**Variable axial piston pump for engine fan drives**

**Who needs it and why**
- Builders of mobile machines who drive the cooling fan hydraulically. The fan should take only the power that cooling needs.

**What it must do**
- Deliver at least 70 L/min at 3,000 rpm, turning clockwise seen from the shaft.
- Work at 250 bar continuously.
- Lower the pressure steplessly to 50 bar on an electrical signal: 24 V, 700 mA at most.
- Give full fan pressure if the signal is lost.
- Keep sustained pressure below 300 bar if the electrical control sticks. The circuit has its own relief valve for spikes.
- Hold its setting within 10 bar as the oil warms from 20 to 90 °C.
- Last 8,000 h in fan duty, mostly at part flow and pressure.

**What it fits**
- Engine pad to SAE J744 B: two bolts at 146 mm, pilot 101.6 x 9.5 mm. The drive gives 140 N m at most.
- Shaft spline to ANSI B92.1: 13 teeth, 16/32 pitch, 30°, ending 41 mm from the flange.
- Hoses to SAE J518 code 61: 3/4 outlet, 1 1/4 inlet. Drain 3/4-16 UNF.
- Mineral oil, inlet down to 0.9 bar absolute, drain line up to 1.5 bar.

**Room and mass**
- 280 mm behind the flange, 200 mm wide, 210 mm high, hoses and cable excepted.
- 18 kg dry at most.

**Business**
- 1,500 a year, at a factory cost of about €550.
- We are a mid-sized hydraulics maker with milling, turning, grinding, honing, gear cutting, heat treatment, welding and test stands. Suppliers offer iron, steel and aluminium castings, forgings, pressings, sintered and moulded parts, springs, bearings, seals and electrical parts.

The designer's answer:

**Flow, torque and the load case**

1. **Displacement is 28.1 cm³ a turn.** 70 L/min at 3,000 rpm needs 23.3 cm³, or about 26 with a tenth lost to leakage. The drive sets the upper bound: 140 N m at the 300 bar ceiling allows 29 cm³ before friction.

2. **Pressure parts are sized at 270 bar.** That is where I set the independent limit, between the 250 bar of work and the 300 bar ceiling. The ideal torque there is 28.1 cm³ x 27 MPa / 2π = 121 N m.

**Rotating group**

3. **A swashplate, not a bent axis.** In a bent-axis pump of this geometry the barrel's far end, 68 mm from the pivot, would swing 20 mm sideways with both oil flows passing through it. With a swashplate only a cradle swings, and the ports stay in a fixed cover.

4. **Nine pistons of 14.5 mm on a 60 mm circle, at 17.5°.** The stroke is 60 x tan 17.5° = 18.9 mm. Seven pistons would need 16.4 mm bores and raise the ideal flow ripple from 1.5 to 2.5%. Each piston pushes 165 mm² x 27 MPa = 4.46 kN, so five under pressure push 22.3 kN.

5. **The barrel is nitrided ductile iron, 84 mm across.** It leaves 6.0 mm between bores and 4.2 mm outside the undercuts, where the mean hoop stress is 27 x 7.8 / 4.2 = 50 MPa. It runs on a bronze valve plate. Its spline spans the plane of the piston balls, where the side forces act, so they hardly tip it. A spring of about 390 N seats the barrel at one end. At the other it holds the slippers down, through three pins, a ball guide and a retainer.

6. **The valve plate suits one direction of rotation.** Lead-in notches stand before the inlet and outlet openings. The barrel windows are 70 mm² each, so oil passes them at 7 m/s at most, which helps the weak inlet.

7. **The shaft is 42CrMo4 in two taper roller bearings.** At 140 N m the drive spline's 18.5 mm root, round the M8 hole, sees about 117 MPa in torsion. The rear bearing is 17 x 40 mm and also centres the valve plate, whose sealing land starts at radius 24.25 mm. The next size of that series, 47 mm outside, would leave 0.7 mm there.

**Making the cradle come back**

8. **The cradle rocks in two bought PTFE-lined shells of 36 mm radius.** The pressure side takes about 18 kN on 11 x 44 mm, or 37 MPa.

9. **The swash axis lies 3 mm above the shaft.** With a friction coefficient of 0.05, the shells resist the mean thrust of 4.5 pistons with 20 kN x 0.05 x 36 mm = 36 N m. The bias spring alone gives 300 N x 37 mm = 11 N m and could not restore the stroke. The offset adds 20 kN x 3 mm = 60 N m.

10. **A 20 mm control piston takes the stroke off.** At 50 bar it gives 1.57 kN x 36 mm = 57 N m against about 24 N m at full stroke: 7 from friction, 11 from the offset and 6 from the bias spring. A 14 mm piston would give 28 N m and leave almost nothing for losses in the valve.

**Pressure control that fails to full fan**

11. **Outlet pressure is sensed on a 2 mm pin.** On the whole 8 mm spool, 250 bar would push with 1.3 kN, and a 75 N solenoid could shift the setting by only 15 bar. On the pin, going from 250 to 50 bar takes 63 N. A 3 mm pin would need 141 N. Solenoid and pressure push together against an adjustable spring, so no current means full pressure.

12. **A second, purely mechanical spool limits the pressure.** It lies between the first spool and the control piston, so it can destroke the pump wherever the first one stands. Its metering land is 0.3 mm shorter than the port, so current can still lower the pressure while it regulates.

13. **Both spools share one iron body.** Two stacked bodies would add a joint with four ducts to seal and a second set of screws. The cost aim decides this. The body lies along the top of the case: set lengthwise behind the cover, its 164 mm with the solenoid would reach about 350 mm from the flange.

14. **Spools run with 8 to 20 µm of play.** Oil leaking past them leaves through the control spool's damping orifice and would shift the setting.

**How the pieces are made at 1,500 a year**

- Housing and port cover: ductile iron sand castings, machined. They need draft, machining stock and drillings that a straight tool can reach. The cover's galleries are milled from its joint face, so it needs no core.
- Valve body: sand-cast iron. Cross holes come before the spool bores, and tumbling before honing, which leaves the metering edges sharp.
- Cradle: cast, milled, nitrided and lapped, with both journals on one axis.
- Barrel: turned, drilled, reamed, broached, nitrided and lapped.
- Shaft: turned, inner spline hobbed, drive spline shaped, hardened and ground.
- Pistons, spools and control rod: turned, hardened and ground.
- Slippers: turned bronze, swaged over the piston balls.
- Retainer: laser-cut, turned at its seat, hardened and ground.
- Caps, spring seats and pin bush: turned from bar.
- Bought: bearings, shells, seals, screws, plugs, solenoid (320 bar) and the sensing pins, which are standard needle rollers.

**Assembly from the rear**

1. Press the front cup and dowels into the housing. Fit shells, shaft with its front cone, bias spring and cradle.
2. Build the barrel with spring, pins, ball guide, retainer and pistons, and slide it onto the shaft.
3. Fit the shim, chosen in a trial build for 0 to 0.05 mm of preload, then the rear cone.
4. Close the cover, with rear cup and valve plate in it, using four M10 screws. Piston thrust loads them with 5.6 kN each on average, and with more on the outlet side.
5. Through the sloping bore, fit rod, control piston, follower spring and plug. Then add shaft seal and circlip.
6. Screw on the finished control valve, then add coil and nut.

**Check against the brief**

- Flow: 84 L/min before leakage. 70 L/min is to be tested.
- 250 bar continuous: to be tested for endurance.
- 50 bar on signal: it takes 63 N of the solenoid's 75 N; to be tested. The coil works at 600 mA, met with a current-controlled driver; plain 24 V on its 23 ohm would drive 1.04 A.
- Full pressure without signal: the layout gives it if the cradle returns. At full stroke, offset and spring give 66 N m against 36 from friction. The assumed coefficient of 0.05 must be confirmed on the shells, as about 0.09 would hold the cradle.
- Below 300 bar with a stuck control: limiter set at 270 bar; to be tested.
- Setting drift: estimated at 2 bar, 8 at worst; to be tested.
- Life: the rear bearing is estimated at 9,000 h in fan duty; to be tested. At constant full load it would last only about 2,800 h. This stays open: the buyer must be asked for the duty cycle, and a harder one needs a larger rear bearing, with the valve plate's land moved outward.
- Drive torque: 121 N m before friction. Staying under 140 N m is to be tested.
- Pad (146 mm, pilot 101.6 x 9.5 mm), spline (13 teeth, 16/32, ending at 41 mm), ports (code 61, 3/4 and 1 1/4), drain (3/4-16 UNF) and rotation (clockwise): met.
- Inlet at 0.9 bar: to be tested. Drain line at 1.5 bar: met, as the shaft seal is rated for 2 bar. Mineral oil: met, as O-rings and shaft seal are FKM.
- Room: 247 of 280 mm behind the flange, 172 of 200 mm wide, 186 of 210 mm high, met. Mass: about 16 of 18 kg, met.
- Cost: not costed; quotes and work times must be set against the €550 before release. The single valve body, coreless cover, bought shells and needle-roller pins serve it.

Other weak spots:
- The control uses about 1 L/min, and 2.4 L/min while the limiter regulates.
- The bias spring swings between about 600 and 1,070 MPa. It is specified as shot-peened, but its wire grade must still be chosen for that range.
- The barrel bores are reamed to size before nitriding and not honed afterwards, so their fit needs watching: the first nitrided barrels must be measured, and honing added if the bores move.

design.py (build123d, millimetres) builds the pieces and their assembly, and ends with product, the parts list, where each made piece names the folder of its shop programs. Its other words: bodies: what moves as one, the first standing still; joins: how the copies of a body hold; joints: a tree, each at 0 in the pose drawn; after: joints that move first; holds_by: the pair that keeps a setting, or hand, or load; flexible: thin and springy; stops: copies that meet at the end of a range; loops: pins that close a linkage; followers: pushed along until they touch; springs: their two ends; cables: drawn only; order: each copy with the way it comes from, and how far; show: about six seconds of the product at work; stands: false if it is held, hung or bolted down; mounted: what a wall, door or bench holds; part_of: the larger machine; yearly: how many are made in a year; spec: the ratings, loads, sizes and flows of such a product; tolerances: datums, sizes and fits that matter, by piece. Part 1 of 2:

FILE: design.py
"""Variable axial piston pump, 28 cm3 a turn, 250 bar, with solenoid pressure control and pressure limiter."""
import math

from build123d import *


# Pump frame: origin in the flange face, Z along the shaft into the pump, Y up, X toward the outlet.
# Turned outlines are (radius, z); a third number is the radius of an arc to that point.
X, Y, Z = Vector(1, 0, 0), Vector(0, 1, 0), Vector(0, 0, 1)
UP = (Align.CENTER, Align.CENTER, Align.MIN)
DOWN = (Align.CENTER, Align.CENTER, Align.MAX)
FILM = 0.03  # oil film of a running fit
STOCK, DRAFT = 2.5, 2  # castings are parted in the upright plane through their axis, the cradle at its face
POINT = 140  # drill point
LEAD_IN, BREAK = 0.8, 0.4  # chamfers of seats, and of close bores and cut edges

# Flange and shaft end: SAE J744 B, two bolts
PILOT_D, PILOT_H, RECESS_D, RECESS_Z = 101.6, 9.5, 85, -7.5
SLOT_PITCH, SLOT_W, SLOT_SEAT = 146, 14.3, (28, 11)  # the seats take a 1/2 inch washer
EAR_X, EAR_Y, EAR_T, FLANGE_Y, FLAT_X = 86, 15, 12, 63, (28, 34)
NOSE_Z, NOSE_END, SHOULDER_Z, SHAFT_CENTRES = -41, -13, -8, (9.5, 5)
NOSE_SPLINE = dict(teeth=13, module=25.4 / 16, angle=30, root=18.5, tip=22.2, play=-0.05)  # ANSI B92.1, 16/32
NOSE_TAP = (6.8, 21, 8, 16)  # tapped holes: drill, its depth, thread, its depth
BLEED_AT, BLEED_SEAT, BLEED_TAP = (25, 25), (20, -4), (12.5, 16.5, 14, 13.5)

# Housing
HALF_W, HALF_H, SIDE_Y, WAIST_X, CREASE_Z, JOINT_Z = 62, 65.5, 36, 58, 45, 132
CORNER_X, CORNER_Y, CROWN, LUGS = 47, 49.5, 0.025, ((90, 0.85), (104, 0.975), (114, 1))
BOLTS = [(x, y) for x in (52, -52) for y in (45, -45)]
BOLT_TAP, BOLT_HOLE, BOLT_SEAT = (8.5, 22, 10, 19), 11, 18
DOWELS = [(56, -27), (-56, 22)]  # the cover fits one way only
DOWEL, COVER_DOWEL, PLATE_DOWEL = (3.8, 11, 3.98, 10), (3.8, 8, 4.04, 7), (3.8, 7.5, 3.98, 6.5)  # reamed holes: drill, its depth, reamer, its depth
FLOOR_Z, CASE_R, MOUTH_R, MOUTH_L, ALCOVE_R = 17, 54, 51.5, 10, 12.5
RING_R, RING_GROOVE = 54.5, (3, 1.5)  # case O-ring 107 x 2
PORT_RECESS = (8, 1.15)  # O-rings 5 x 1.5
PAD_Y, PAD_X, PAD_Z, PAD_CORNER = 64, (18.5, 63), (72, 82), 10
SLOPE, BOSS_TOP, BOSS_HALF = 22, 19, 18
BOSS = Pos(0, 81.5, 122) * Rot(-SLOPE, 0, 0)  # mouth of the control bore, z outward
BOSS_SEAT, BOSS_TAP, SERVO_D, SERVO_BORE = 35, (22.5, 19.5, 24, 17), 20, 50
DRAIN_TURN, DRAIN_SEAT, DRAIN_TAP, DRAIN_PITCH = 45, (30, 2.5), (17.5, 20, 19.05, 15), 25.4 / 16  # ISO 11926, 3/4-16 UNF
DRAIN_CONE = dict(d=20.65, angle=15, depth=3.2)  # takes the O-ring of plug or fitting
DRAINS = [Rot(0, 0, DRAIN_TURN + turn) * Pos(0, 70.5, 86) * Rot(-90, 0, 0) for turn in (0, 180)]  # the lower one is plugged
RATING_PLATE, PLATE_PAD = (40, 26, 0.5), Pos(-HALF_W - 1.5, 0, 88) * Rot(0, -90, 0)

# Bearings and seal
FRONT_BEARING = dict(bore=25, outside=47, width=15, cone=15, cup=11.5, roller=5.2, rollers=19, angle=15.996, lean=13.995, apex=-65.17, reach=74.429)  # 32005
REAR_BEARING = dict(bore=17, outside=40, width=13.25, cone=12, cup=11, roller=5.4, rollers=14, angle=13.134, lean=11.054, apex=-66.056, reach=74.325)  # 30203
FRONT_SEAT_Z, REAR_SEAT_Z, SHIM_T = 6.5, 140, 1  # the shim is chosen in a trial build with a sliding master cone, for 0 to 0.05 of preload
FRONT_SEAT_D, REAR_SEAT_D = FRONT_BEARING["outside"] - 0.03, REAR_BEARING["outside"] - 0.03  # N7
CLIP_BORE, CLIP_GROOVE, CLIP_SLOT, CLIP_T, CLIP_Z = 35, 37, 1.6, 1.5, RECESS_Z + 3  # DIN 472
SEAL_Z, SEAL_W, SEAL_SHOULDER = CLIP_Z + CLIP_SLOT, 6, 32
PULLER_D, PULLER_Z = 41, FRONT_SEAT_Z - 2  # room for the cage, and for a puller behind the cup

# Rotating group
PISTONS, PISTON_D, PITCH_R, SWASH, PIVOT_Z = 9, 14.5, 30, 17.5, 58
PISTON_L, BALL_D, PISTON_HOLLOW, OIL_D = 50, 11, (8, 36), 2
SLIPPER_H, SOLE_D, SOLE_T, SLIPPER_D, SOLE_POCKET = 10.5, 20, 3.5, 13.5, (9, 0.4)  # the pocket carries 95% of the thrust at most
RETAINER_D, RETAINER_T, RETAINER_R, RETAINER_HOLE = 83, 3, 30.7, 16.6
GUIDE_R, GUIDE_L, GUIDE_SKIRT, GUIDE_BORE, GUIDE_FLOOR = 20.5, 13, 3, 35.5, -7  # a cup over the barrel's hub
SHAFT_SPLINE = dict(teeth=24, module=1, angle=25, root=21.5, tip=26, play=-0.1)
HUB_SPLINE = dict(teeth=24, module=1, angle=25, root=23, tip=26.4, play=0.08)
SPLINE_Z, SPLINE_RUN, CORE_D = (45, 76), (43, 84), 21.2
HUB_D, HUB_Z, HUB_END, HUB_RELIEF = 35, 53, 67, 27  # the barrel bears on its spline in the plane of the piston balls
BARREL_D, BARREL_Z, CHAMBER_Z, BARREL_CLIP_Z, PLATE_Z = 84, 70, 79, 121, 126
CYLINDER_L, UNDERCUT = 49.5, (15.6, 3.5)  # reamer and piston run out into the undercut
PIN_R, PIN_D, PIN_L, PIN_ANGLES, PIN_GROOVE, TOOTH_GAP = 13.6, 2, 30, (7.5, 127.5, 247.5), 2.1, 3.2  # each pin is trapped in the place of a tooth
WASHER_D, WASHER_BORE, WASHER_T = 34.5, 24, 2
KIDNEY_R, KIDNEY_W, WINDOW_ARC, WINDOW_DEPTH, KIDNEY_ARC = 29, 5, 10, 7, 66
PLATE_PORTS = [(-KIDNEY_ARC, -36), (-14, 14), (36, KIDNEY_ARC), (180 - KIDNEY_ARC, 180 + KIDNEY_ARC)]
NOTCHES, NOTCH_W = [(start - 13, start) for start in (-KIDNEY_ARC, 180 - KIDNEY_ARC)], 1.5
LAND_R, GUTTER_W, BACK_DRAIN_W, RELIEF, PADS = (24.25, 33.75), 4, 10, 0.8, 6
PLATE_PIN, PLATE_HOLE = (0, 37), (4.2, 4)  # blind, so that the plate fits one way only
ANGLES = [90 + 360 / PISTONS * k for k in range(PISTONS)]

# Swash mechanism
CRADLE = Pos(0, 0, PIVOT_Z) * Rot(SWASH, 0, 0)
CRADLE_R, CRADLE_BACK, CRADLE_HOLE, ARM_Y, ARM_W = 46, -24, 38, 56, 20
OFFSET = 3  # of the swash axis above the shaft: the pistons' thrust returns the cradle to stroke against its friction
SWASH_AXIS = Vector(0, OFFSET, PIVOT_Z + OFFSET * math.tan(math.radians(SWASH / 2)))
JOURNAL_AXIS = Plane(CRADLE).to_local_coords(SWASH_AXIS)
JOURNAL_R, JOURNAL_X, RIM_R, RIM_X = 36, (28, 42), 37.6, 25  # the rims run between the shells
SHELL_T, SHELL_W, SHELL_ARC, SHELL_X, SHELL_HOLE = 2, 11, 76, 34, 4.2
SADDLE_L, SADDLE_W, SADDLE_H, SHELL_PIN_Z = 54, 12, 12.5, SWASH_AXIS.Z - JOURNAL_R - 10.4
STOPS, STOP_Z = [(18.5, 35), (-18.5, 35)], SWASH_AXIS.Z - JOURNAL_AXIS.Z + CRADLE_BACK
FULL_STOP = (0, -31)
KNUCKLE_D, ROD_SOCKET = 10, (0, 48.5, -SLIPPER_H)
PLUG_L, SERVO_TOP, SERVO_L, SERVO_SOCKET, SERVO_POCKET = 14, 15, 31, 15, (14, 7.5)
BIAS_Y, BIAS_FLOOR, BIAS_SPOT, DOME_R, DOME_H = 40, 7, (21, 2), 25, 4.5
POST_HOLE, BIAS_BORE, BIAS_VENT = (7.97, 10), (7.9, 23, 8.15, 22), (1.5, -1.2)
BIAS_Z = PIVOT_Z + BIAS_Y * math.tan(math.radians(SWASH)) + (CRADLE_BACK - DOME_R) / math.cos(math.radians(SWASH)) + DOME_R - DOME_H

# Port cover: SAE J518 code 61 ports, as (side, bore, bolts upright, bolts along)
COVER_T, PORT_X, PORT_Z, PORT_END_X, PORT_TAP = 16, 66, 160, 22, (8.5, 20, 10, 17)
OUTLET, INLET = (1, 19, 47.6, 22.2), (-1, 32, 58.7, 30.2)
GALLERIES, SHAFT_ROOM = ((0, 6, 29.5), (180, 8, 32)), (34, 11)

VALVE_X = 41
VALVE = Pos(VALVE_X, PAD_Y, 0)
CONTROL_Y, LIMITER_Y, VALVE_FRONT, LIMITER_END, NECK_END = 19, 46.5, 83, 165, 174
FOOT_H, LIMITER_R, NECK_R, NECK_Z, SIDE_X, SIDE_Z, GAUGE_Y, BLANK_Y = 21, 10, 16, 131, 19.5, 146, 42, 13
FOOT_SIDE, FOOT_END, FOOT_STEP = PAD_X[0] + 1 - VALVE_X, JOINT_Z - 1, 2.5  # milled clear of boss and cover
SCREWS, SCREW_TAP = [(x, z) for x in (15.5, -15.5) for z in (89, 123)], (5, 13, 6, 11)
SCREW_HOLE, SCREW_SEAT = 6.6, 10.5
GAUGE, GAUGE_SEAT = (SIDE_X - 1.5, GAUGE_Y, SIDE_Z), 22  # reads case pressure and bleeds the valve
DUCTS = TANK_Z, SERVO_Z, LINK_Z, FEED_Z = 97, 106, 115, 124  # each crosses both spools
DUCT_D, PORT_D, PILOT_DUCT_D, PORT_START, PORT_DEPTH = 4, 3, 2.5, 11, LIMITER_Y + 4.5
FEED_Y, FEED_DEPTH = 46, 10.5
CROSS_Y, CROSS_END, CROSS_MOUTH, EXPANDER = 56.5, 12, 7, (5, 9)
PAD_DUCT_D, PAD_DUCTS = 3.5, ((TANK_Z, 38), (SERVO_Z, PAD_Y - CROSS_Y), (FEED_Z, PAD_Y - FEED_Y))
SPOOL_D, GROOVE_D, SPOOL_TRAVEL, SPOOL_PLAY, COLLAR_D, COLLAR_T, SPIGOT_D = 8, 6, 2, 0.008, 12, 2, 5.8
UNDERLAP = 0.3  # the link stays open while the limiter meters, so that the solenoid can take over
CONTROL_PIN, LIMITER_PIN, PIN_PLAY = (2, 19.8), (3, 9.8), 0.015  # they sense the outlet: 79 N at 250 bar, 191 N at 270 bar
BUSH_D, BUSH_L, BUSH_FLANGE, BUSH_SEAT = 9.02, 10, (12, 1.5), (8.8, 39.5, 9, 31.5)
LEAK_AT, LEAK_SEAT = (3, 0, 142), (4, 8)  # drains the limiter's spring room through the control spool
CAP_TAP, CAP_BORE, CAP_RING, CAP_END = (13, 17, 14, 8.5), 10, 1.5, 5  # M14 x 1
CONTROL_CAP, LIMITER_CAP, CAP_COLLAR = dict(flats=15, length=10), dict(flats=14, length=25), (18, 4)
END_TAP, GAUGE_TAP, TUBE_TAP = (9, 10.5, 10, 9), (10.5, 16, 12, 13.5), (19, 20, 20, 14)
TUBE_NOSE, TUBE_RECESS = 12, (21.2, 3)  # O-ring 18 x 2
COIL_D, COIL_Z, COIL_L, TUBE_D, NUT_D, NUT_L = 37.5, 177, 53, 19, 32, 17
CONNECTOR = Pos(-110, 41, 7.3) * Rot(0, 0, -57) * Rot(0, -14, 0)

# Springs
BARREL_SPRING = dict(wire=3.5, outer=33, active_coils=4, free_length=61.5, fitted_length=34.5)
BIAS_SPRING = dict(wire=2.5, outer=20, active_coils=5, free_length=44.5, fitted_length=BIAS_Z - BIAS_FLOOR)  # shot-peened
FOLLOWER_SPRING = dict(wire=0.9, outer=13.5, active_coils=4, free_length=29, fitted_length=SERVO_TOP - PLUG_L + SERVO_POCKET[1])  # keeps the rod in its sockets
CONTROL_SPRING = dict(wire=1.3, outer=9.5, active_coils=6, free_length=23.9, fitted_length=16)
LIMITER_SPRING = dict(wire=1.7, outer=9.5, active_coils=10, free_length=36.6, fitted_length=27)


def polar(r, angle):
    return r * math.cos(math.radians(angle)), r * math.sin(math.radians(angle))


def on_ball(r, z):
    """The point at height z on the outline of a ball about the origin."""
    return math.sqrt(r * r - z * z), z


def turned(outline, mode=Mode.ADD, at=Location()):
    with BuildSketch(Plane.XZ) as section:
        with BuildLine():
            for a, b in zip(outline, outline[1:] + outline[:1]):
                RadiusArc(a[:2], b[:2], -b[2]) if len(b) == 3 else Line(a[:2], b)
        make_face()
    add(at * revolve(section.sketch, Axis.Z, mode=Mode.PRIVATE), mode=mode)


def drilled(at, along, d, depth, thread=0, thread_depth=0, flat=False):
    tip = 0 if flat else d / 2 / math.tan(math.radians(POINT / 2))
    mouth = [(thread / 2, 0), (thread / 2, thread_depth), (d / 2, thread_depth)] if thread else [(d / 2, 0)]
    turned([(0, 0), *mouth, (d / 2, depth), (0, depth + tip)], Mode.SUBTRACT, Plane(at, z_dir=along).location)


def lead_in(at, along, d, size):
    turned([(0, 0), (d / 2 + size, 0), (d / 2 - size, 2 * size), (0, 2 * size)], Mode.SUBTRACT, Plane(at, z_dir=along).location)


def rounded(corners):
    """A face from corners (x, y) or (x, y, radius)."""
    with BuildSketch() as face:
        Polygon(*[c[:2] for c in corners], align=None)
        for x, y, r in (c for c in corners if len(c) == 3):
            fillet(face.vertices().sort_by_distance((x, y, 0))[0], r)
    return face.sketch


def mirrored(half):
    return half + [(-c[0], *c[1:]) for c in reversed(half) if c[0]]


def quartered(quarter):
    return mirrored([(c[0], -c[1], *c[2:]) for c in reversed(quarter)] + quarter)


def drafted_ends(front, back, half_width):
    """The slab between two cast end faces, which rise toward the parting."""
    rise = half_width * math.tan(math.radians(DRAFT))
    return extrude(Plane.XZ * rounded(mirrored([(0, front - rise), (2 * half_width, front + rise), (2 * half_width, back - rise), (0, back + rise)])), 100, both=True, mode=Mode.PRIVATE)


def kidney(start, end, width):
    with BuildSketch() as slot:
        SlotArc(Edge.make_circle(KIDNEY_R, start_angle=start, end_angle=end), width)
    return slot.sketch


def tooth_thickness(d, teeth, module, angle, play, **_):
    pressure = math.radians(angle)
    local = math.acos(min(teeth * module * math.cos(pressure) / d, 1))
    return d * ((math.pi / 2 + play / module) / teeth + math.tan(pressure) - pressure - math.tan(local) + local)


def spline_points(teeth, root, tip, **form):
    """Eight points a tooth round an involute spline."""
    flank = [(d / 2, math.degrees(tooth_thickness(d, teeth, **form) / d)) for d in (root, (root + tip) / 2, tip)]
    tooth = [(r, -a) for r, a in flank] + [(tip / 2, 0)] + flank[::-1] + [(root / 2, 180 / teeth)]
    return [polar(r, 180 + a + 360 / teeth * k) for k in range(teeth) for r, a in tooth]


def splined(spline, start, end, mode=Mode.ADD):
    points = spline_points(**spline)
    with BuildSketch(Plane.XY.offset(start)) as section:
        with BuildLine():
            for k in range(0, len(points), 2):
                ThreePointArc(points[k - 2], points[k - 1], points[k])
        make_face()
    extrude(section.sketch, end - start, dir=Z, mode=mode)


def make_ring(bore, outside, length):
    with BuildPart() as ring:
        Cylinder(outside / 2, length, align=UP)
        Hole(bore / 2)
    return ring.part


def make_spring(wire, outer, fitted_length, **_):
    return make_ring(outer - 2 * wire, outer, fitted_length)


# ---- Case
JOINT_OUTLINE = quartered([(HALF_W, CORNER_Y, 6), (CORNER_X, HALF_H - CROWN * CORNER_X, 6), (0, HALF_H)])
SERVO_DUCT = (BOSS * Pos(-5, 6.5, 0)).position, Vector(CROSS_END, CROSS_Y, SERVO_Z)


def housing_casting():
    """The outside as cast, with stock on flange, joint face, pad and boss."""
    rear, top = JOINT_Z + STOCK, PAD_Y + STOCK
    flange = rounded(quartered([(EAR_X, EAR_Y, 6), (FLAT_X[0], FLANGE_Y, 10), (0, FLANGE_Y + CROWN * FLAT_X[0])]))
    belly = rounded(quartered([(EAR_X, SIDE_Y + HALF_W - EAR_X, 6), (FLAT_X[1], HALF_H - CROWN * FLAT_X[1], 14), (0, HALF_H)]))
    plan = mirrored([(0, -STOCK - 2), (EAR_X + 1, -STOCK), (EAR_X + 1, EAR_T), (WAIST_X, EAR_T + 0.6, 4), (HALF_W, CREASE_Z), (HALF_W, rear + 3)])
    ridge = rounded(mirrored([(BOSS_HALF, -24), (BOSS_HALF, 6, 14), (9, BOSS_TOP - 0.3, 5), (0, BOSS_TOP, 60)]))
    with BuildPart() as boss:  # of the control piston, blended into the top
        extrude(BOSS * ridge, 112, dir=-BOSS.z_axis.direction)
        with Locations((0, HALF_H - 1.2, 14)):
            Box(56, 55, rear - 14, align=(Align.CENTER, Align.MAX, Align.MIN))
        fillet(boss.edges(Select.NEW).filter_by(lambda e: e.center().Y > HALF_H - 1.3 and e.center().Z < 120), 5)
        turned([(0, 0), (BOSS_HALF - 1, 0), (BOSS_HALF - 3, STOCK), (0, STOCK + 1)], at=BOSS)
        extrude(Plane.XZ * rounded(mirrored([(6, 19), (25, 50), (25, rear)])), 120, both=True, mode=Mode.INTERSECT)
    with BuildPart() as casting:
        loft([Pos(Z=-2 * STOCK) * flange, Pos(Z=CREASE_Z) * belly, Pos(Z=rear + 2) * belly], ruled=True)
        extrude(Plane.XZ * rounded(plan), 2 * HALF_H, both=True, mode=Mode.INTERSECT)
        fillet(casting.edges().filter_by(lambda e: abs(abs(e.center().X) - HALF_W) < 0.01 and e.bounding_box().size.Z > 50), 2.5)
        loft([Pos(Z=z) * rounded(JOINT_OUTLINE).scale(size) for z, size in (*LUGS, (rear + 2, 1))], ruled=True)
        add(boss)
        Cylinder(PILOT_D / 2 + STOCK, 2 * PILOT_H, align=DOWN)
        # control pad, drain bosses and the pad of the rating plate
        loft([Plane.YZ.offset(x) * rounded([(low, front - 2), (PAD_Y - 3 + rise, front, 2), (PAD_Y - 1.5 + rise, PAD_Z[1] - 1), (top + rise, PAD_Z[1] + 3), (top + rise, rear + 2), (low, rear + 2)])
              for x, low, front, rise in ((0, 16, PAD_Z[0] - 1.2, 1.4), (HALF_W - 1.5, 16, PAD_Z[0], 0), (PAD_X[1], 20, PAD_Z[1] - 2, -0.1))], ruled=True)
        fillet(casting.edges(Select.NEW).filter_by(lambda e: e.center().Z < PAD_Z[0]).sort_by(SortBy.LENGTH)[-1], 4)
        for drain in DRAINS:
            turned([(0, -3), (20, -3), (16.5, 0), (0, 0)], at=drain)
        with BuildSketch(Plane(PLATE_PAD).offset(-2)):
            RectangleRounded(RATING_PLATE[0] + 14, RATING_PLATE[1] + 14, 7)
        extrude(amount=2, taper=45)
        add(drafted_ends(0.5 - PILOT_H - STOCK, rear - 0.5, HALF_W), mode=Mode.INTERSECT)
    return casting.part


def housing_room(stock=0):
    """The cored room; stock is left on its mouth, and on the cradle's saddles and stops."""
    with BuildPart() as room:
        turned([(0, FLOOR_Z), (MOUTH_R - 3, FLOOR_Z), (MOUTH_R, FLOOR_Z + 3, 3), (CASE_R, CREASE_Z), (CASE_R, 66), (MOUTH_R, 80),
                (MOUTH_R, JOINT_Z - MOUTH_L), (MOUTH_R - stock, JOINT_Z - MOUTH_L / 2), (MOUTH_R - stock, JOINT_Z + 30), (0, JOINT_Z + 30)])
        with BuildPart(mode=Mode.SUBTRACT):
            with Locations((*FULL_STOP, FLOOR_Z)):
                Cone(6, 4.5, SADDLE_H, align=UP)
            split(bisect_by=Plane(CRADLE).offset(CRADLE_BACK + stock), keep=Keep.BOTTOM)
            with Locations((SHELL_X, OFFSET, FLOOR_Z), (-SHELL_X, OFFSET, FLOOR_Z)):
                Box(SADDLE_W, SADDLE_L, SADDLE_H, align=UP)
            with Locations(SWASH_AXIS):
                Cylinder(JOURNAL_R + SHELL_T - stock, 2 * CASE_R, rotation=(0, 90, 0), mode=Mode.SUBTRACT)
            with Locations(*[(x, y, FLOOR_Z) for x, y in STOPS]):
                Cone(6, 4.5, STOP_Z - FLOOR_Z + stock, align=UP)
        # pockets for the bias spring, and for the cradle's arm and the rod
        with Locations((0, BIAS_Y, BIAS_FLOOR + BIAS_SPOT[1])):
            Cone(ALCOVE_R - 0.5, ALCOVE_R + 1, 40, align=UP)
        with BuildSketch(Plane(BOSS).offset(-SERVO_BORE)):
            SlotCenterPoint((0, -8), (0, 0), 2 * ALCOVE_R)
        extrude(amount=-52)
    return room.part


FLOOR_HOLES = [*[(Vector(x, OFFSET, SHELL_PIN_Z + DOWEL[3]), *DOWEL[2:]) for x in (SHELL_X, -SHELL_X)], (Vector(0, BIAS_Y, BIAS_FLOOR), *POST_HOLE)]
PILOT = [(PILOT_D / 2 - 1.5, -PILOT_H), (PILOT_D / 2 - 0.01, 1.5 - PILOT_H), (PILOT_D / 2 - 0.01, 0)]
RECESS = [(RECESS_D / 2, -PILOT_H), (RECESS_D / 2 - 1, RECESS_Z), (CLIP_BORE / 2 + 0.5, RECESS_Z), (CLIP_BORE / 2, RECESS_Z + 0.8)]
SEAL_STOP = [(CLIP_BORE / 2, SEAL_Z + SEAL_W), (SEAL_SHOULDER / 2, SEAL_Z + SEAL_W)]


def make_housing():
    casting, room = housing_casting(), housing_room()
    seal, cup = CLIP_BORE / 2, FRONT_SEAT_D / 2
    with BuildPart() as housing:
        add(casting)
        add(room, mode=Mode.SUBTRACT)
        split(bisect_by=Plane.XY.offset(JOINT_Z), keep=Keep.BOTTOM)
        # flange face, pilot, recess, seal bore and bearing seat
        turned([(0, -20), (100, -20), (100, 0), *PILOT[::-1], *RECESS, (seal, CLIP_Z), (CLIP_GROOVE / 2, CLIP_Z), (CLIP_GROOVE / 2, CLIP_Z + CLIP_SLOT),
                (seal, CLIP_Z + CLIP_SLOT), *SEAL_STOP, (SEAL_SHOULDER / 2, PULLER_Z), (PULLER_D / 2, PULLER_Z), (PULLER_D / 2, FRONT_SEAT_Z),
                (cup, FRONT_SEAT_Z), (cup, FLOOR_Z + 1), (0, FLOOR_Z + 1)], Mode.SUBTRACT)
        lead_in((0, 0, FLOOR_Z), -Z, FRONT_SEAT_D, LEAD_IN)
        for width, z in ((SLOT_W, 0), SLOT_SEAT):  # slots, and seats for the bolts' heads behind them
            with BuildSketch(Plane.XY.offset(z)):
                with Locations((EAR_X, 0), (-EAR_X, 0)):
                    SlotCenterToCenter(2 * EAR_X - SLOT_PITCH, width)
            extrude(amount=EAR_T + 5 - z, mode=Mode.SUBTRACT)
        # air bleed behind the plug in the pilot
        drilled((*BLEED_AT, BLEED_SEAT[1]), -Z, BLEED_SEAT[0], 6)
        drilled((*BLEED_AT, BLEED_SEAT[1]), Z, *BLEED_TAP)
        drilled((*BLEED_AT, 0), Z, DUCT_D, FLOOR_Z + 1)
        drilled((0, BIAS_Y, BIAS_FLOOR), Z, *BIAS_SPOT, flat=True)
        for at, d, depth in FLOOR_HOLES:  # the pins are pressed home
            drilled(at, -Z, d, depth)
        # joint face
        add(Pos(Z=JOINT_Z - RING_GROOVE[1]) * make_ring(2 * RING_R - RING_GROOVE[0], 2 * RING_R + RING_GROOVE[0], 5), mode=Mode.SUBTRACT)
        for at in BOLTS:
            drilled((*at, JOINT_Z), -Z, *BOLT_TAP)
        for at in DOWELS:
            drilled((*at, JOINT_Z), -Z, *DOWEL)
        drilled((VALVE_X, FEED_Y, JOINT_Z), -Z, *PORT_RECESS, flat=True)
        drilled((VALVE_X, FEED_Y, JOINT_Z), -Z, DUCT_D, FEED_DEPTH)
        # control pad and its ducts
        with BuildSketch(Plane.XZ.offset(-PAD_Y)):
            with Locations((PAD_X[0], PAD_Z[0])):
                RectangleRounded(80, 80, PAD_CORNER, align=Align.MIN)
        extrude(amount=-20, mode=Mode.SUBTRACT)
        for x, z in SCREWS:
            drilled((VALVE_X + x, PAD_Y, z), -Y, *SCREW_TAP)
        for z, depth in PAD_DUCTS:
            drilled((VALVE_X, PAD_Y, z), -Y, PAD_DUCT_D, depth)
        drilled((PAD_X[1], CROSS_Y, SERVO_Z), -X, DUCT_D, PAD_X[1] - CROSS_END + 2, *EXPANDER)
        lead_in((PAD_X[1], CROSS_Y, SERVO_Z), -X, EXPANDER[0], (CROSS_MOUTH - EXPANDER[0]) / 2)
        start, end = SERVO_DUCT
        drilled(start, end - start, PORT_D, (end - start).length)
        # control bore and drains
        with Locations(BOSS):
            Cylinder(BOSS_SEAT / 2, 15, align=UP, mode=Mode.SUBTRACT)
            Cylinder(SERVO_D / 2, SERVO_BORE + 4, align=DOWN, mode=Mode.SUBTRACT)
        drilled(BOSS.position, -BOSS.z_axis.direction, *BOSS_TAP, flat=True)
        for drain in DRAINS:
            drilled((drain * Pos(Z=10)).position, -drain.z_axis.direction, DRAIN_SEAT[0], DRAIN_SEAT[1] + 10, flat=True)
            drilled((drain * Pos(Z=-DRAIN_SEAT[1])).position, -drain.z_axis.direction, *DRAIN_TAP)
            with BuildSketch(Plane(drain).offset(-DRAIN_SEAT[1])):
                Circle(DRAIN_CONE["d"] / 2)
            extrude(amount=-DRAIN_CONE["depth"], taper=DRAIN_CONE["angle"], mode=Mode.SUBTRACT)
    return housing.part


DUCT_MOUTH, DUCT_END = Vector(VALVE_X, FEED_Y, JOINT_Z), Vector(*polar(KIDNEY_R + 2, 48), PORT_Z - 2)  # steep enough to open inside its O-ring
COVER_DUCT = DUCT_MOUTH + (DUCT_MOUTH - DUCT_END).normalized() * 1.8, DUCT_END
DUCT_SPOT = 5  # a 90 degree spot inside the O-ring: the drill starts square on its flank


def port_bolts(port):
    side, _, upright, along = port
    return [(side * PORT_X, y * upright / 2, PORT_Z + z * along / 2) for y, z in ((1, 1), (1, -1), (-1, -1), (-1, 1))]


def cover_casting():
    front, back = JOINT_Z - STOCK, JOINT_Z + COVER_T
    pads = ((PORT_X + STOCK, 35, 24, 20, 9), (40, 35.8, 24.6, 20, 9), (0, 41, 26.6, 7.5, 5.4), (-PORT_X - STOCK, 39, 25, 6, 5))  # x, half sizes, corner cuts
    with BuildPart() as casting:
        add(drafted_ends(front, back, HALF_W))
        # blends between the plate and the block of the ports
        loft([Pos(x, 0, back + (HALF_W - abs(x)) * math.tan(math.radians(DRAFT))) * (Plane.YZ * rounded(mirrored([(y + 7, -0.5), (y + 0.3, 0.3, 3), (y - 0.7, 6)])))
              for x, y, *_ in pads], ruled=True)
        extrude(rounded(JOINT_OUTLINE), PORT_Z, dir=Z, mode=Mode.INTERSECT)
        loft([Pos(x, 0, PORT_Z) * (Plane.YZ * rounded(quartered([(y, z - dz, 6), (y - dy, z, dy)]))) for x, y, z, dy, dz in pads], ruled=True)
    return casting.part


def make_port_cover():
    casting = cover_casting()
    with BuildPart() as cover:
        add(casting)
        with Locations((0, 0, JOINT_Z)):
            Box(2 * PORT_X, 200, 100, align=UP, mode=Mode.INTERSECT)
            Cylinder(REAR_SEAT_D / 2, REAR_SEAT_Z - JOINT_Z, align=UP, mode=Mode.SUBTRACT)
        drilled((0, 0, JOINT_Z), Z, *SHAFT_ROOM, flat=True)
        lead_in((0, 0, JOINT_Z), Z, REAR_SEAT_D, LEAD_IN)
        for middle, width, depth in GALLERIES:
            extrude(Pos(Z=JOINT_Z) * kidney(middle - KIDNEY_ARC, middle + KIDNEY_ARC, width), depth, dir=Z, mode=Mode.SUBTRACT)
        for port in (OUTLET, INLET):
            side, bore = port[:2]
            drilled((side * PORT_X, 0, PORT_Z), -side * X, bore, PORT_X - PORT_END_X, flat=True)
            lead_in((side * PORT_X, 0, PORT_Z), -side * X, bore, BREAK)
            for at in port_bolts(port):
                drilled(at, -side * X, *PORT_TAP)
                lead_in(at, -side * X, PORT_TAP[2], BREAK)
        for at in BOLTS:
            drilled((*at, JOINT_Z), Z, BOLT_HOLE, COVER_T)
            drilled((*at, JOINT_Z + COVER_T - 1), Z, BOLT_SEAT, 50)
        for at in DOWELS:
            drilled((*at, JOINT_Z), Z, *COVER_DOWEL)
        drilled((*PLATE_PIN, JOINT_Z), Z, *PLATE_DOWEL)
        turned([(0, 0), (DUCT_SPOT / 2, 0), (0, DUCT_SPOT / 2)], Mode.SUBTRACT, Pos(DUCT_MOUTH))
        start, end = COVER_DUCT
        drilled(start, end - start, PORT_D, (end - start).length)
    return cover.part


def make_rating_plate():
    with BuildPart() as plate:
        with BuildSketch():
            RectangleRounded(*RATING_PLATE[:2], 2)
        extrude(amount=RATING_PLATE[2])
    return plate.part


# ---- Rotating group
COLLAR_Z = FRONT_SEAT_Z + FRONT_BEARING["width"]
SHIM_Z = REAR_SEAT_Z - REAR_BEARING["width"] - SHIM_T
FRONT_R, REAR_R = (FRONT_BEARING["bore"] + 0.015) / 2, (REAR_BEARING["bore"] + 0.01) / 2  # m5 and k6
TRACK_R = (FRONT_BEARING["bore"] - 0.08) / 2  # the front cone passes clear over the seal's track
SHAFT_FRONT = [(10.3, NOSE_Z), (11.1, NOSE_Z + 0.8), (11.1, NOSE_END - 2), (9.2, NOSE_END), (9.2, SHOULDER_Z - 1), (10.2, SHOULDER_Z, -1), (11.5, SHOULDER_Z),
               (TRACK_R, SHOULDER_Z + 2.5), (TRACK_R, PULLER_Z), (FRONT_R, FRONT_SEAT_Z), (FRONT_R, COLLAR_Z), (15, COLLAR_Z), (15, COLLAR_Z + 3)]
SHAFT_REAR = [(CORE_D / 2, COLLAR_Z + 7), (CORE_D / 2, SPLINE_RUN[0]), *[(SHAFT_SPLINE["tip"] / 2, z) for z in SPLINE_Z], (CORE_D / 2, SPLINE_RUN[1]),
              (CORE_D / 2, SHIM_Z), (REAR_R, SHIM_Z), (REAR_R, REAR_SEAT_Z), (REAR_R - 0.5, REAR_SEAT_Z + 1)]


def make_shaft():
    end = SHAFT_REAR[-1][1]
    with BuildPart() as shaft:
        turned([(0, NOSE_Z), *SHAFT_FRONT, *SHAFT_REAR, (0, end)])
        for spline, start, stop in ((NOSE_SPLINE, NOSE_Z, NOSE_END), (SHAFT_SPLINE, *SPLINE_RUN)):
            with BuildPart(mode=Mode.SUBTRACT):  # the gaps between the teeth
                with Locations((0, 0, start)):
                    Cylinder(15, stop - start, align=UP)
                splined({**spline, "tip": spline["tip"] + 0.4}, start, stop, Mode.SUBTRACT)
        drilled((0, 0, NOSE_Z), Z, *NOSE_TAP)
        for d, z, inward in zip(SHAFT_CENTRES, (NOSE_Z, end), (1, -1)):  # 60 degree centres
            turned([(0, z), (d / 2, z), (0, z + inward * d / 2 * math.sqrt(3))], Mode.SUBTRACT)
    return shaft.part


BARREL_END = PLATE_Z - FILM
BARREL = [(HUB_D / 2 - 0.5, HUB_Z), (HUB_D / 2, HUB_Z + 0.5), (HUB_D / 2, BARREL_Z - 3), (HUB_D / 2 + 3, BARREL_Z, -3), (BARREL_D / 2 - 1, BARREL_Z),
          (BARREL_D / 2, BARREL_Z + 1), (BARREL_D / 2, BARREL_END - 0.5), (BARREL_D / 2 - 0.5, BARREL_END)]
BARREL_BORE = [(CLIP_BORE / 2, BARREL_END), (CLIP_BORE / 2, CHAMBER_Z), (HUB_RELIEF / 2, CHAMBER_Z), (HUB_RELIEF / 2, HUB_END)]
SPLINE_MOUTH = (HUB_SPLINE["root"], 1)


def make_barrel():
    with BuildPart() as barrel:
        turned([(0, HUB_Z), *BARREL, *BARREL_BORE, (0, HUB_END)])
        with Locations((0, 0, BARREL_CLIP_Z)):
            Cylinder(CLIP_GROOVE / 2, CLIP_SLOT, align=DOWN, mode=Mode.SUBTRACT)
        lead_in((0, 0, HUB_Z), Z, *SPLINE_MOUTH)
        splined(HUB_SPLINE, HUB_Z, HUB_END, Mode.SUBTRACT)
        with BuildSketch(Plane.XY.offset(HUB_Z)):
            with PolarLocations(PIN_R, len(PIN_ANGLES), PIN_ANGLES[0]):
                Circle(PIN_GROOVE / 2)
            with PolarLocations(SHAFT_SPLINE["tip"] / 2, len(PIN_ANGLES), PIN_ANGLES[0]):
                Rectangle(TOOTH_GAP, TOOTH_GAP, align=(Align.MAX, Align.CENTER))
        extrude(amount=CHAMBER_Z - HUB_Z, mode=Mode.SUBTRACT)
        for angle in ANGLES:
            mouth = Vector(*polar(PITCH_R, angle), BARREL_Z)
            drilled(mouth, Z, PISTON_D, CYLINDER_L, flat=True)
            drilled(mouth + Z * CYLINDER_L, -Z, *UNDERCUT, flat=True)
            lead_in(mouth, Z, PISTON_D, BREAK)
            extrude(Pos(Z=PLATE_Z) * kidney(angle - WINDOW_ARC, angle + WINDOW_ARC, KIDNEY_W), WINDOW_DEPTH, dir=-Z, mode=Mode.SUBTRACT)
    return barrel.part


BALL_R, PISTON_R = (BALL_D - 2 * FILM) / 2, (PISTON_D - FILM) / 2
PISTON = [on_ball(BALL_R, -5), (BALL_R, 0, BALL_R), (*on_ball(BALL_R, 4), BALL_R), (on_ball(BALL_R, 4)[0], 6), (PISTON_R, 8.5),
          (PISTON_R, PISTON_L - 0.5), (PISTON_R - 0.5, PISTON_L)]


def make_piston():
    with BuildPart() as piston:
        turned([(OIL_D / 2, PISTON[0][1]), *PISTON, (OIL_D / 2, PISTON_L)])
        drilled((0, 0, PISTON_L), -Z, *PISTON_HOLLOW)
    return piston.part


RETAINER_Z = SOLE_T - SLIPPER_H
SLIPPER = [(SOLE_D / 2, -SLIPPER_H), (SOLE_D / 2, RETAINER_Z), (SLIPPER_D / 2, RETAINER_Z), (SLIPPER_D / 2, 0)]
SWAGED_LIP, OPEN_LIP = (5.6, 2.6), (6.05, 2.6)


def make_slipper(swaged=True):
    lip = SWAGED_LIP if swaged else OPEN_LIP
    with BuildPart() as slipper:
        turned([(OIL_D / 2, -SLIPPER_H), *SLIPPER, lip, (OIL_D / 2, lip[1])])
        Sphere(BALL_D / 2, mode=Mode.SUBTRACT)
        if not swaged:
            Cylinder(BALL_D / 2, BALL_D, align=UP, mode=Mode.SUBTRACT)
        drilled((0, 0, -SLIPPER_H), Z, *SOLE_POCKET, flat=True)
    return slipper.part


SEAT_R = GUIDE_R + FILM
RETAINER_SEAT = [on_ball(SEAT_R, RETAINER_Z + RETAINER_T), (*on_ball(SEAT_R, RETAINER_Z + FILM), -SEAT_R)]


def make_retainer():
    with BuildPart() as retainer:
        turned([*RETAINER_SEAT, (RETAINER_D / 2, RETAINER_Z + FILM), (RETAINER_D / 2, RETAINER_Z + RETAINER_T)])
        with PolarLocations(RETAINER_R, PISTONS, ANGLES[0]):
            Hole(RETAINER_HOLE / 2)
    return retainer.part


GUIDE = [on_ball(GUIDE_R, -GUIDE_L), (GUIDE_R, 0, GUIDE_R), (*on_ball(GUIDE_R, GUIDE_SKIRT), GUIDE_R)]
GUIDE_CUP = [(GUIDE_BORE / 2, GUIDE_SKIRT), (GUIDE_BORE / 2, GUIDE_FLOOR)]


def make_ball_guide():
    with BuildPart() as guide:
        turned([(0, -GUIDE_L), *GUIDE, *GUIDE_CUP, (0, GUIDE_FLOOR)])
        lead_in((0, 0, -GUIDE_L), Z, *SPLINE_MOUTH)
        splined(HUB_SPLINE, -GUIDE_L, 0, Mode.SUBTRACT)
    return guide.part


def make_barrel_washer():
    return make_ring(WASHER_BORE, WASHER_D, WASHER_T)


PLATE_BORE = REAR_BEARING["outside"] + 0.1


def make_valve_plate():
    with BuildPart() as plate:
        add(make_ring(PLATE_BORE, BARREL_D, JOINT_Z - PLATE_Z))
        with BuildSketch():  # reliefs leave the sealing land and the outer support pads
            Circle(LAND_R[1] + GUTTER_W)
            with PolarLocations(BARREL_D / 2, PADS):
                Rectangle(4 * GUTTER_W, GUTTER_W)
            Circle(LAND_R[1], mode=Mode.SUBTRACT)
            Circle(LAND_R[0])
            add([kidney(*notch, NOTCH_W) for notch in NOTCHES])
        extrude(amount=RELIEF, mode=Mode.SUBTRACT)
        with BuildSketch(Plane.XY.offset(JOINT_Z - PLATE_Z)):  # drains round the outlet's land keep the field behind the plate small
            Circle(LAND_R[1] + GUTTER_W)
            Circle(LAND_R[1], mode=Mode.SUBTRACT)
            Circle(LAND_R[0])
            split(bisect_by=Plane.YZ)
            Rectangle(BACK_DRAIN_W, 2 * BARREL_D)
        extrude(amount=-RELIEF, mode=Mode.SUBTRACT)
        for port in PLATE_PORTS:
            extrude(kidney(*port, KIDNEY_W), JOINT_Z - PLATE_Z, dir=Z, mode=Mode.SUBTRACT)
        drilled((*PLATE_PIN, JOINT_Z - PLATE_Z), -Z, *PLATE_HOLE, flat=True)
    return plate.part


# ---- Swash mechanism
FACE_Z = -SLIPPER_H - FILM


def cradle_casting():
    top = FACE_Z + STOCK
    with BuildPart() as casting:
        with BuildSketch(Plane.XY.offset(top)):
            with GridLocations(JOURNAL_X[1] + RIM_X - STOCK, 0, 2, 1):
                Rectangle(JOURNAL_X[1] - RIM_X + STOCK, 2 * CRADLE_R)
        extrude(amount=-JOURNAL_R - STOCK - top - 2, taper=DRAFT)
        with Locations(JOURNAL_AXIS):
            Cylinder(RIM_R + 1.6, 2 * CRADLE_R, rotation=(0, 90, 0), mode=Mode.INTERSECT)
        with BuildSketch(Plane.XY.offset(top)):
            Rectangle(2 * JOURNAL_X[0] + 4, 2 * ARM_Y)
        extrude(amount=CRADLE_BACK - STOCK - top, taper=DRAFT)
        with Locations((0, 0, top)):
            Cone(CRADLE_R - 1.2, CRADLE_R, 35, align=DOWN, mode=Mode.INTERSECT)
        with BuildSketch(Plane.XY.offset(top)):
            with Locations((0, ARM_Y / 2)):
                SlotOverall(ARM_Y, ARM_W, rotation=90)
        extrude(amount=CRADLE_BACK - STOCK - top, taper=2 * DRAFT)
    return casting.part


SHAFT_RELIEF = (0, -4, CRADLE_BACK + 9)


def make_cradle():
    casting = cradle_casting()
    with BuildPart() as cradle:
        add(casting)
        split(bisect_by=Plane.XY.offset(FACE_Z), keep=Keep.BOTTOM)
        with BuildPart(mode=Mode.INTERSECT):  # two journals with their rims, and the plate between them
            with Locations(JOURNAL_AXIS):
                Cylinder(JOURNAL_R - FILM, 2 * CRADLE_R, rotation=(0, 90, 0))
                Cylinder(RIM_R, 2 * JOURNAL_X[0], rotation=(0, 90, 0))
            Box(2 * RIM_X, 3 * ARM_Y, 3 * JOURNAL_R, mode=Mode.SUBTRACT)
            Box(2 * RIM_X, 3 * ARM_Y, -2 * CRADLE_BACK)
        Hole(CRADLE_HOLE / 2)
        drilled(SHAFT_RELIEF, -Z, CRADLE_HOLE, 20)
        with Locations(ROD_SOCKET):
            Sphere(KNUCKLE_D / 2, mode=Mode.SUBTRACT)
    return cradle.part


def make_shell():
    with BuildPart() as shell:
        with BuildSketch(Plane.XZ.rotated((-SHELL_ARC / 2, 0, 0))):
            with Locations((0, -JOURNAL_R - SHELL_T / 2)):
                Rectangle(SHELL_W, SHELL_T)
        revolve(axis=Axis.X, revolution_arc=SHELL_ARC)
        Hole(SHELL_HOLE / 2, 2 * JOURNAL_R)
    return shell.part


SERVO_R, KNUCKLE_R = (SERVO_D - FILM) / 2, KNUCKLE_D / 2 - FILM
SERVO = [(SERVO_R - 0.5, 0), (SERVO_R, -0.5), (SERVO_R, 0.5 - SERVO_L), (SERVO_R - 0.5, -SERVO_L)]
SERVO_SKIRT = [(8.5, -SERVO_L), (7.5, 2 - SERVO_L), (7.5, -SERVO_SOCKET - 2.3), (KNUCKLE_D / 2 + 0.2, -SERVO_SOCKET)]  # funnels the rod into its socket
ROD_FOOT, ROD_HEAD = (CRADLE * Pos(ROD_SOCKET)).position, (BOSS * Pos(Z=-SERVO_TOP - SERVO_SOCKET)).position
ROD_L, ROD_R = (ROD_HEAD - ROD_FOOT).length, 2.75
ROD = [on_ball(KNUCKLE_R, -4.8), (KNUCKLE_R, 0, KNUCKLE_R), (*on_ball(KNUCKLE_R, 3.75), KNUCKLE_R), (ROD_R, 4.2), (ROD_R, ROD_L / 2)]


def make_control_piston():
    with BuildPart() as piston:
        turned([(0, 0), *SERVO, *SERVO_SKIRT, (0, -SERVO_SOCKET)])
        drilled((0, 0, 0), -Z, *SERVO_POCKET, flat=True)
        with Locations((0, 0, -SERVO_SOCKET)):
            Sphere(KNUCKLE_D / 2, mode=Mode.SUBTRACT)
    return piston.part


def make_control_rod():
    with BuildPart() as rod:
        turned([(0, ROD[0][1]), *ROD, (0, ROD_L / 2)])
        mirror(about=Plane.XY.offset(ROD_L / 2))
    return rod.part


DOME_RIM = on_ball(DOME_R, 10)[0] - DOME_R + DOME_H
BIAS_SEAT = [(0, DOME_H), (10, DOME_RIM, -DOME_R), (10, 0), (7.2, 0), (7.2, -21), (6.2, -22)]


def make_bias_seat():
    end = BIAS_SEAT[-1][1]
    with BuildPart() as seat:
        turned([*BIAS_SEAT, (0, end)])
        drilled((0, 0, end), Z, *BIAS_BORE)
        drilled((0, 0, BIAS_VENT[1]), X, BIAS_VENT[0], 10)
    return seat.part


# ---- Control valve
CONTROL_FLOOR, LIMITER_FLOOR, TUBE_FLOOR = VALVE_FRONT + CAP_TAP[1], LIMITER_END - CAP_TAP[1], NECK_END - TUBE_TAP[1]
SENSING_DUCT = Vector(-3, CONTROL_Y - 7.3, TUBE_FLOOR + 1), Vector(0, CONTROL_Y - 11, FEED_Z)  # outlet pressure to the solenoid's room


def valve_casting():
    front, (x, z0), z1 = VALVE_FRONT - STOCK, SCREWS[0], SCREWS[1][1]
    foot = mirrored([(0, front - 1), (x - 5, front), (x - 4, z0 - 5.8), (x + 6.5, z0 - 5.5, 5.8), (x + 6.5, z0 + 4, 5.8), (x + 1, z0 + 7.5, 4),
                     (x + 1, z1 - 7.5, 4), (x + 6.5, z1 - 4, 5.8), (x + 6.5, z1 + 6.5, 5.8), (0, z1 + 9)])
    with BuildPart() as casting:
        extrude(Plane.XZ.offset(STOCK + 1) * rounded(foot), FOOT_H + 10, dir=Y)
        extrude(rounded(mirrored([(0, -STOCK - 0.6), (25, -STOCK), (25, FOOT_H + 0.4), (0, FOOT_H + 1.2)])), NECK_END, dir=Z, mode=Mode.INTERSECT)
        with BuildPart():  # limiter
            with BuildSketch():
                SlotCenterPoint((0, (CONTROL_Y + LIMITER_Y) / 2), (0, LIMITER_Y), 2 * LIMITER_R)
            extrude(amount=NECK_END)
            add(drafted_ends(front, LIMITER_END + STOCK, LIMITER_R), mode=Mode.INTERSECT)
        turned([(0, NECK_Z - 2), (NECK_R - 3, NECK_Z - 1), (NECK_R, NECK_Z + 2, 3.2), (NECK_R, NECK_END + STOCK), (0, NECK_END + STOCK + 1)], at=Pos(Y=CONTROL_Y))
        with BuildPart() as bosses:
            with BuildSketch(Plane.YZ):
                with Locations((GAUGE_Y, SIDE_Z)):
                    Circle(11.5)
                with Locations((BLANK_Y, SIDE_Z)):
                    Circle(9.5)
            extrude(amount=SIDE_X, both=True, taper=DRAFT)
            rims = bosses.edges().filter_by(GeomType.CIRCLE).group_by(Axis.X)
            fillet(rims[0] + rims[-1], 1.5)
    return casting.part


def make_valve_body():
    casting = valve_casting()
    with BuildPart() as body:
        add(casting)
        with Locations((FOOT_SIDE, 0, VALVE_FRONT)):
            Box(60, 80, NECK_END - VALVE_FRONT, align=Align.MIN, mode=Mode.INTERSECT)
        with Locations((FOOT_SIDE, 0, FOOT_END)):
            Box(60, FOOT_STEP, 10, align=Align.MIN, mode=Mode.SUBTRACT)
        with Locations((0, CONTROL_Y + NECK_R + 0.5, LIMITER_END)):
            Box(60, 40, 20, align=(Align.CENTER, Align.MIN, Align.MIN), mode=Mode.SUBTRACT)
        for x, z in SCREWS:
            drilled((x, 0, z), Y, SCREW_HOLE, FOOT_H)
            drilled((x, FOOT_H, z), Y, SCREW_SEAT, 5, flat=True)
        for z in DUCTS:
            drilled((0, 0, z), Y, DUCT_D, PORT_START, *PORT_RECESS)
            drilled((0, 0, z), Y, PORT_D, PORT_DEPTH, flat=True)
        # the control spool has its spring in front, the limiter behind
        for mouth, inward in ((Vector(0, CONTROL_Y, VALVE_FRONT), Z), (Vector(0, LIMITER_Y, LIMITER_END), -Z)):
            drilled(mouth, inward, SPOOL_D, NECK_END - VALVE_FRONT)
            drilled(mouth, inward, *CAP_TAP, flat=True)
            lead_in(mouth + inward * CAP_TAP[1], inward, SPOOL_D, BREAK)
        for hole in (TUBE_TAP, TUBE_RECESS, BUSH_SEAT):
            drilled((0, CONTROL_Y, NECK_END), -Z, *hole, flat=True)
        lead_in((0, CONTROL_Y, NECK_END), -Z, TUBE_RECESS[0], BREAK)
        start, end = SENSING_DUCT
        drilled(start, end - start, PILOT_DUCT_D, (end - start).length)
        drilled(LEAK_AT, Y, PILOT_DUCT_D, GAUGE_Y, *LEAK_SEAT, flat=True)
        drilled((0, LIMITER_Y, VALVE_FRONT), Z, *END_TAP, flat=True)
        drilled(GAUGE, X, GAUGE_SEAT, 2)
        drilled(GAUGE, -X, *GAUGE_TAP, flat=True)
    return body.part


def spool_outline(floor, way, lands):
    """From the spring's spigot over the collar, which rests on the floor, and the lands (from, to)."""
    back, r = floor - way * COLLAR_T, (SPOOL_D - SPOOL_PLAY) / 2
    outline = [(SPIGOT_D / 2, back - way * 2), (SPIGOT_D / 2, back), (COLLAR_D / 2, back), (COLLAR_D / 2, floor), (GROOVE_D / 2, floor)]
    for start, stop in lands:
        outline += [(GROOVE_D / 2, start), (r, start), (r, stop), (GROOVE_D / 2, stop)]
    return outline


def grooved(start, stop):
    """A land in two halves: the groove leads oil all round, so that it can't push the spool against its bore."""
    middle, half = (start + stop) / 2, math.copysign(0.5, stop - start)
    return [(start, middle - half), (middle + half, stop)]


# The limiter lies next to the control piston: it joins it to the link, or after half of its travel to the outlet, wherever the control spool stands.
# The control spool joins the link to the case through its hollow, or after half of its travel to the outlet.
CONTROL_LANDS = [(CONTROL_FLOOR + 1.5, SERVO_Z - 0.5), (SERVO_Z + 2.5, LINK_Z - 2.5), *grooved(LINK_Z - 0.5, LINK_Z + 2.5), *grooved(FEED_Z + 2.5, FEED_Z + 9.5)]
LIMITER_LANDS = [*grooved(FEED_Z + 7.5, FEED_Z + 0.5), *grooved(FEED_Z - 2.5, LINK_Z + 0.5), *grooved(SERVO_Z + 0.5 - UNDERLAP, SERVO_Z - 2.5), (SERVO_Z - 4.5, TANK_Z + 0.5)]
CONTROL_TIP, LIMITER_TIP, PIN_PROUD, DASHPOT_D = 138, 91.5, 1.5, 7.7  # the gap round the limiter's nose damps it
CONTROL_SPOOL = [*spool_outline(CONTROL_FLOOR, 1, CONTROL_LANDS), (GROOVE_D / 2, CONTROL_TIP)]
LIMITER_SPOOL = [*spool_outline(LIMITER_FLOOR, -1, LIMITER_LANDS), (GROOVE_D / 2, TANK_Z - 1), (DASHPOT_D / 2, TANK_Z - 1), (DASHPOT_D / 2, LIMITER_TIP)]
CONTROL_HOLLOW, LIMITER_HOLLOW = (3.5, 39.5), (2.9, 33, LIMITER_PIN[0] + PIN_PLAY, 16)
CONTROL_HOLES = [(0.5, SERVO_Z + 1), (1.8, LINK_Z - 1.5), (1, CONTROL_TIP - 3.2)]  # bleed orifice of the servo, vent, damping orifice
LIMITER_HOLES = [(1.8, FEED_Z - 1), (1.8, SERVO_Z - 3.5)]  # the hollow carries outlet oil to the pin and the metering edge


def make_spool(outline, hollow, holes):
    with BuildPart() as spool:
        turned([(0, outline[0][1]), *outline, (0, outline[-1][1])])
        drilled((0, 0, min(z for _, z in outline)), Z, *hollow)
        for d, z in holes:
            drilled((0, 0, z), Y, d, SPOOL_D)
    return spool.part


def make_control_spool():
    return make_spool(CONTROL_SPOOL, CONTROL_HOLLOW, CONTROL_HOLES)


def make_limiter_spool():
    return make_spool(LIMITER_SPOOL, LIMITER_HOLLOW, LIMITER_HOLES)


PIN_BUSH = [(BUSH_D / 2 - 0.3, -BUSH_L), (BUSH_D / 2, 1 - BUSH_L), (BUSH_D / 2, 0), (BUSH_FLANGE[0] / 2, 0), (BUSH_FLANGE[0] / 2, BUSH_FLANGE[1])]


def make_pin_bush():
    with BuildPart() as bush:
        turned([(0, -BUSH_L), *PIN_BUSH, (0, BUSH_FLANGE[1])])
        Hole((CONTROL_PIN[0] + PIN_PLAY) / 2)
    return bush.part


CAP_NOSE = COLLAR_T + SPOOL_TRAVEL - CAP_TAP[1] - CAP_RING  # stops the spool
CAP_SPIGOT = [(6.2, CAP_NOSE), (6.2, -CAP_TAP[3]), (7, 0.8 - CAP_TAP[3]), (7, -2), (6.3, -2), (6.3, 0)]

def make_cap(flats, length):
    with BuildPart() as cap:
        with BuildSketch():
            RegularPolygon(flats / 2, 6, major_radius=False)
        extrude(amount=length)
        turned([(flats / 2 - 0.5, length), (flats / 2 + 3, length - 2), (flats / 2 + 3, length)], Mode.SUBTRACT)
        Cylinder(CAP_COLLAR[0] / 2, CAP_COLLAR[1], align=UP)
        turned([(0, CAP_NOSE), *CAP_SPIGOT, (0, 0)])
        drilled((0, 0, CAP_NOSE), Z, CAP_BORE, length - CAP_END - CAP_NOSE, flat=True)
        Hole(3)  # M6
    return cap.part


def make_control_cap():
    return make_cap(**CONTROL_CAP)


def make_limiter_cap():
    return make_cap(**LIMITER_CAP)


SPRING_SEAT = [(SPIGOT_D / 2 - 0.4, -2), (SPIGOT_D / 2, -1.6), (SPIGOT_D / 2, 0), (CAP_BORE / 2 - 0.15, 0), (CAP_BORE / 2 - 0.15, COLLAR_T)]


def make_spring_seat():
    with BuildPart() as seat:
        turned([(0, -2), *SPRING_SEAT, (0, COLLAR_T)])
    return seat.part


# ---- Bought parts
def make_cup(outside, cup, angle, apex, **_):
    slope = math.tan(math.radians(angle))
    with BuildPart() as ring:
        Cylinder(outside / 2, cup, align=UP)
        fillet(ring.edges().filter_by(GeomType.CIRCLE).sort_by(Axis.Z)[0], 0.6)
        Cone(0.04 - apex * slope, 0.04 + (cup - apex) * slope, cup, align=UP, mode=Mode.SUBTRACT)
    return ring.part


def make_cone(bore, outside, width, cone, roller, rollers, angle, lean, apex, reach, **_):
    """The inner ring with its rollers and cage."""
    half, long = math.radians(angle - lean), 0.68 * cone
    low, high = width - 0.87 * cone, width - 0.19 * cone
    r_low, r_high = ((z - apex) * math.tan(math.radians(lean) - half) + 0.05 for z in (low, high))
    cage, flare = (bore + outside) / 4 + 0.2 * roller, 0.41 * cone * math.tan(math.radians(lean))
    with BuildPart() as ring:
        with Locations((0, 0, (low + high) / 2)):
            Cone(cage - flare, cage + flare, 0.82 * cone)
            Cone(cage - flare - 0.12 * roller, cage + flare - 0.12 * roller, 0.82 * cone, mode=Mode.SUBTRACT)
        with Locations(*[Rot(0, 0, 360 * k / rollers) * Pos(Z=apex) * Rot(0, lean, 0) * Pos(Z=reach) for k in range(rollers)]):
            Cone((reach - long / 2) * math.tan(half), (reach + long / 2) * math.tan(half), long)
        turned([(bore / 2, width - cone), (r_low + 0.12 * roller, width - cone), (r_low + 0.12 * roller, low), (r_low, low), (r_high, high),
                (r_high + 0.35 * roller, high), (r_high + 0.35 * roller, width), (bore / 2, width)])
        fillet(ring.edges().filter_by(GeomType.CIRCLE).group_by(Axis.Z)[-1].sort_by(SortBy.RADIUS)[0], 0.6)
    return ring.part


def make_shaft_seal():
    r, outer = TRACK_R, CLIP_BORE / 2
    with BuildPart() as seal:
        turned([(r + 1, 0), (outer, 0), (outer, SEAL_W), (outer - 1.3, SEAL_W), (outer - 1.3, 2), (r + 2.3, 2), (r + 2.3, 5.5), (r + 1.3, 5.5), (r, 4), (r + 1, 2)])
    return seal.part
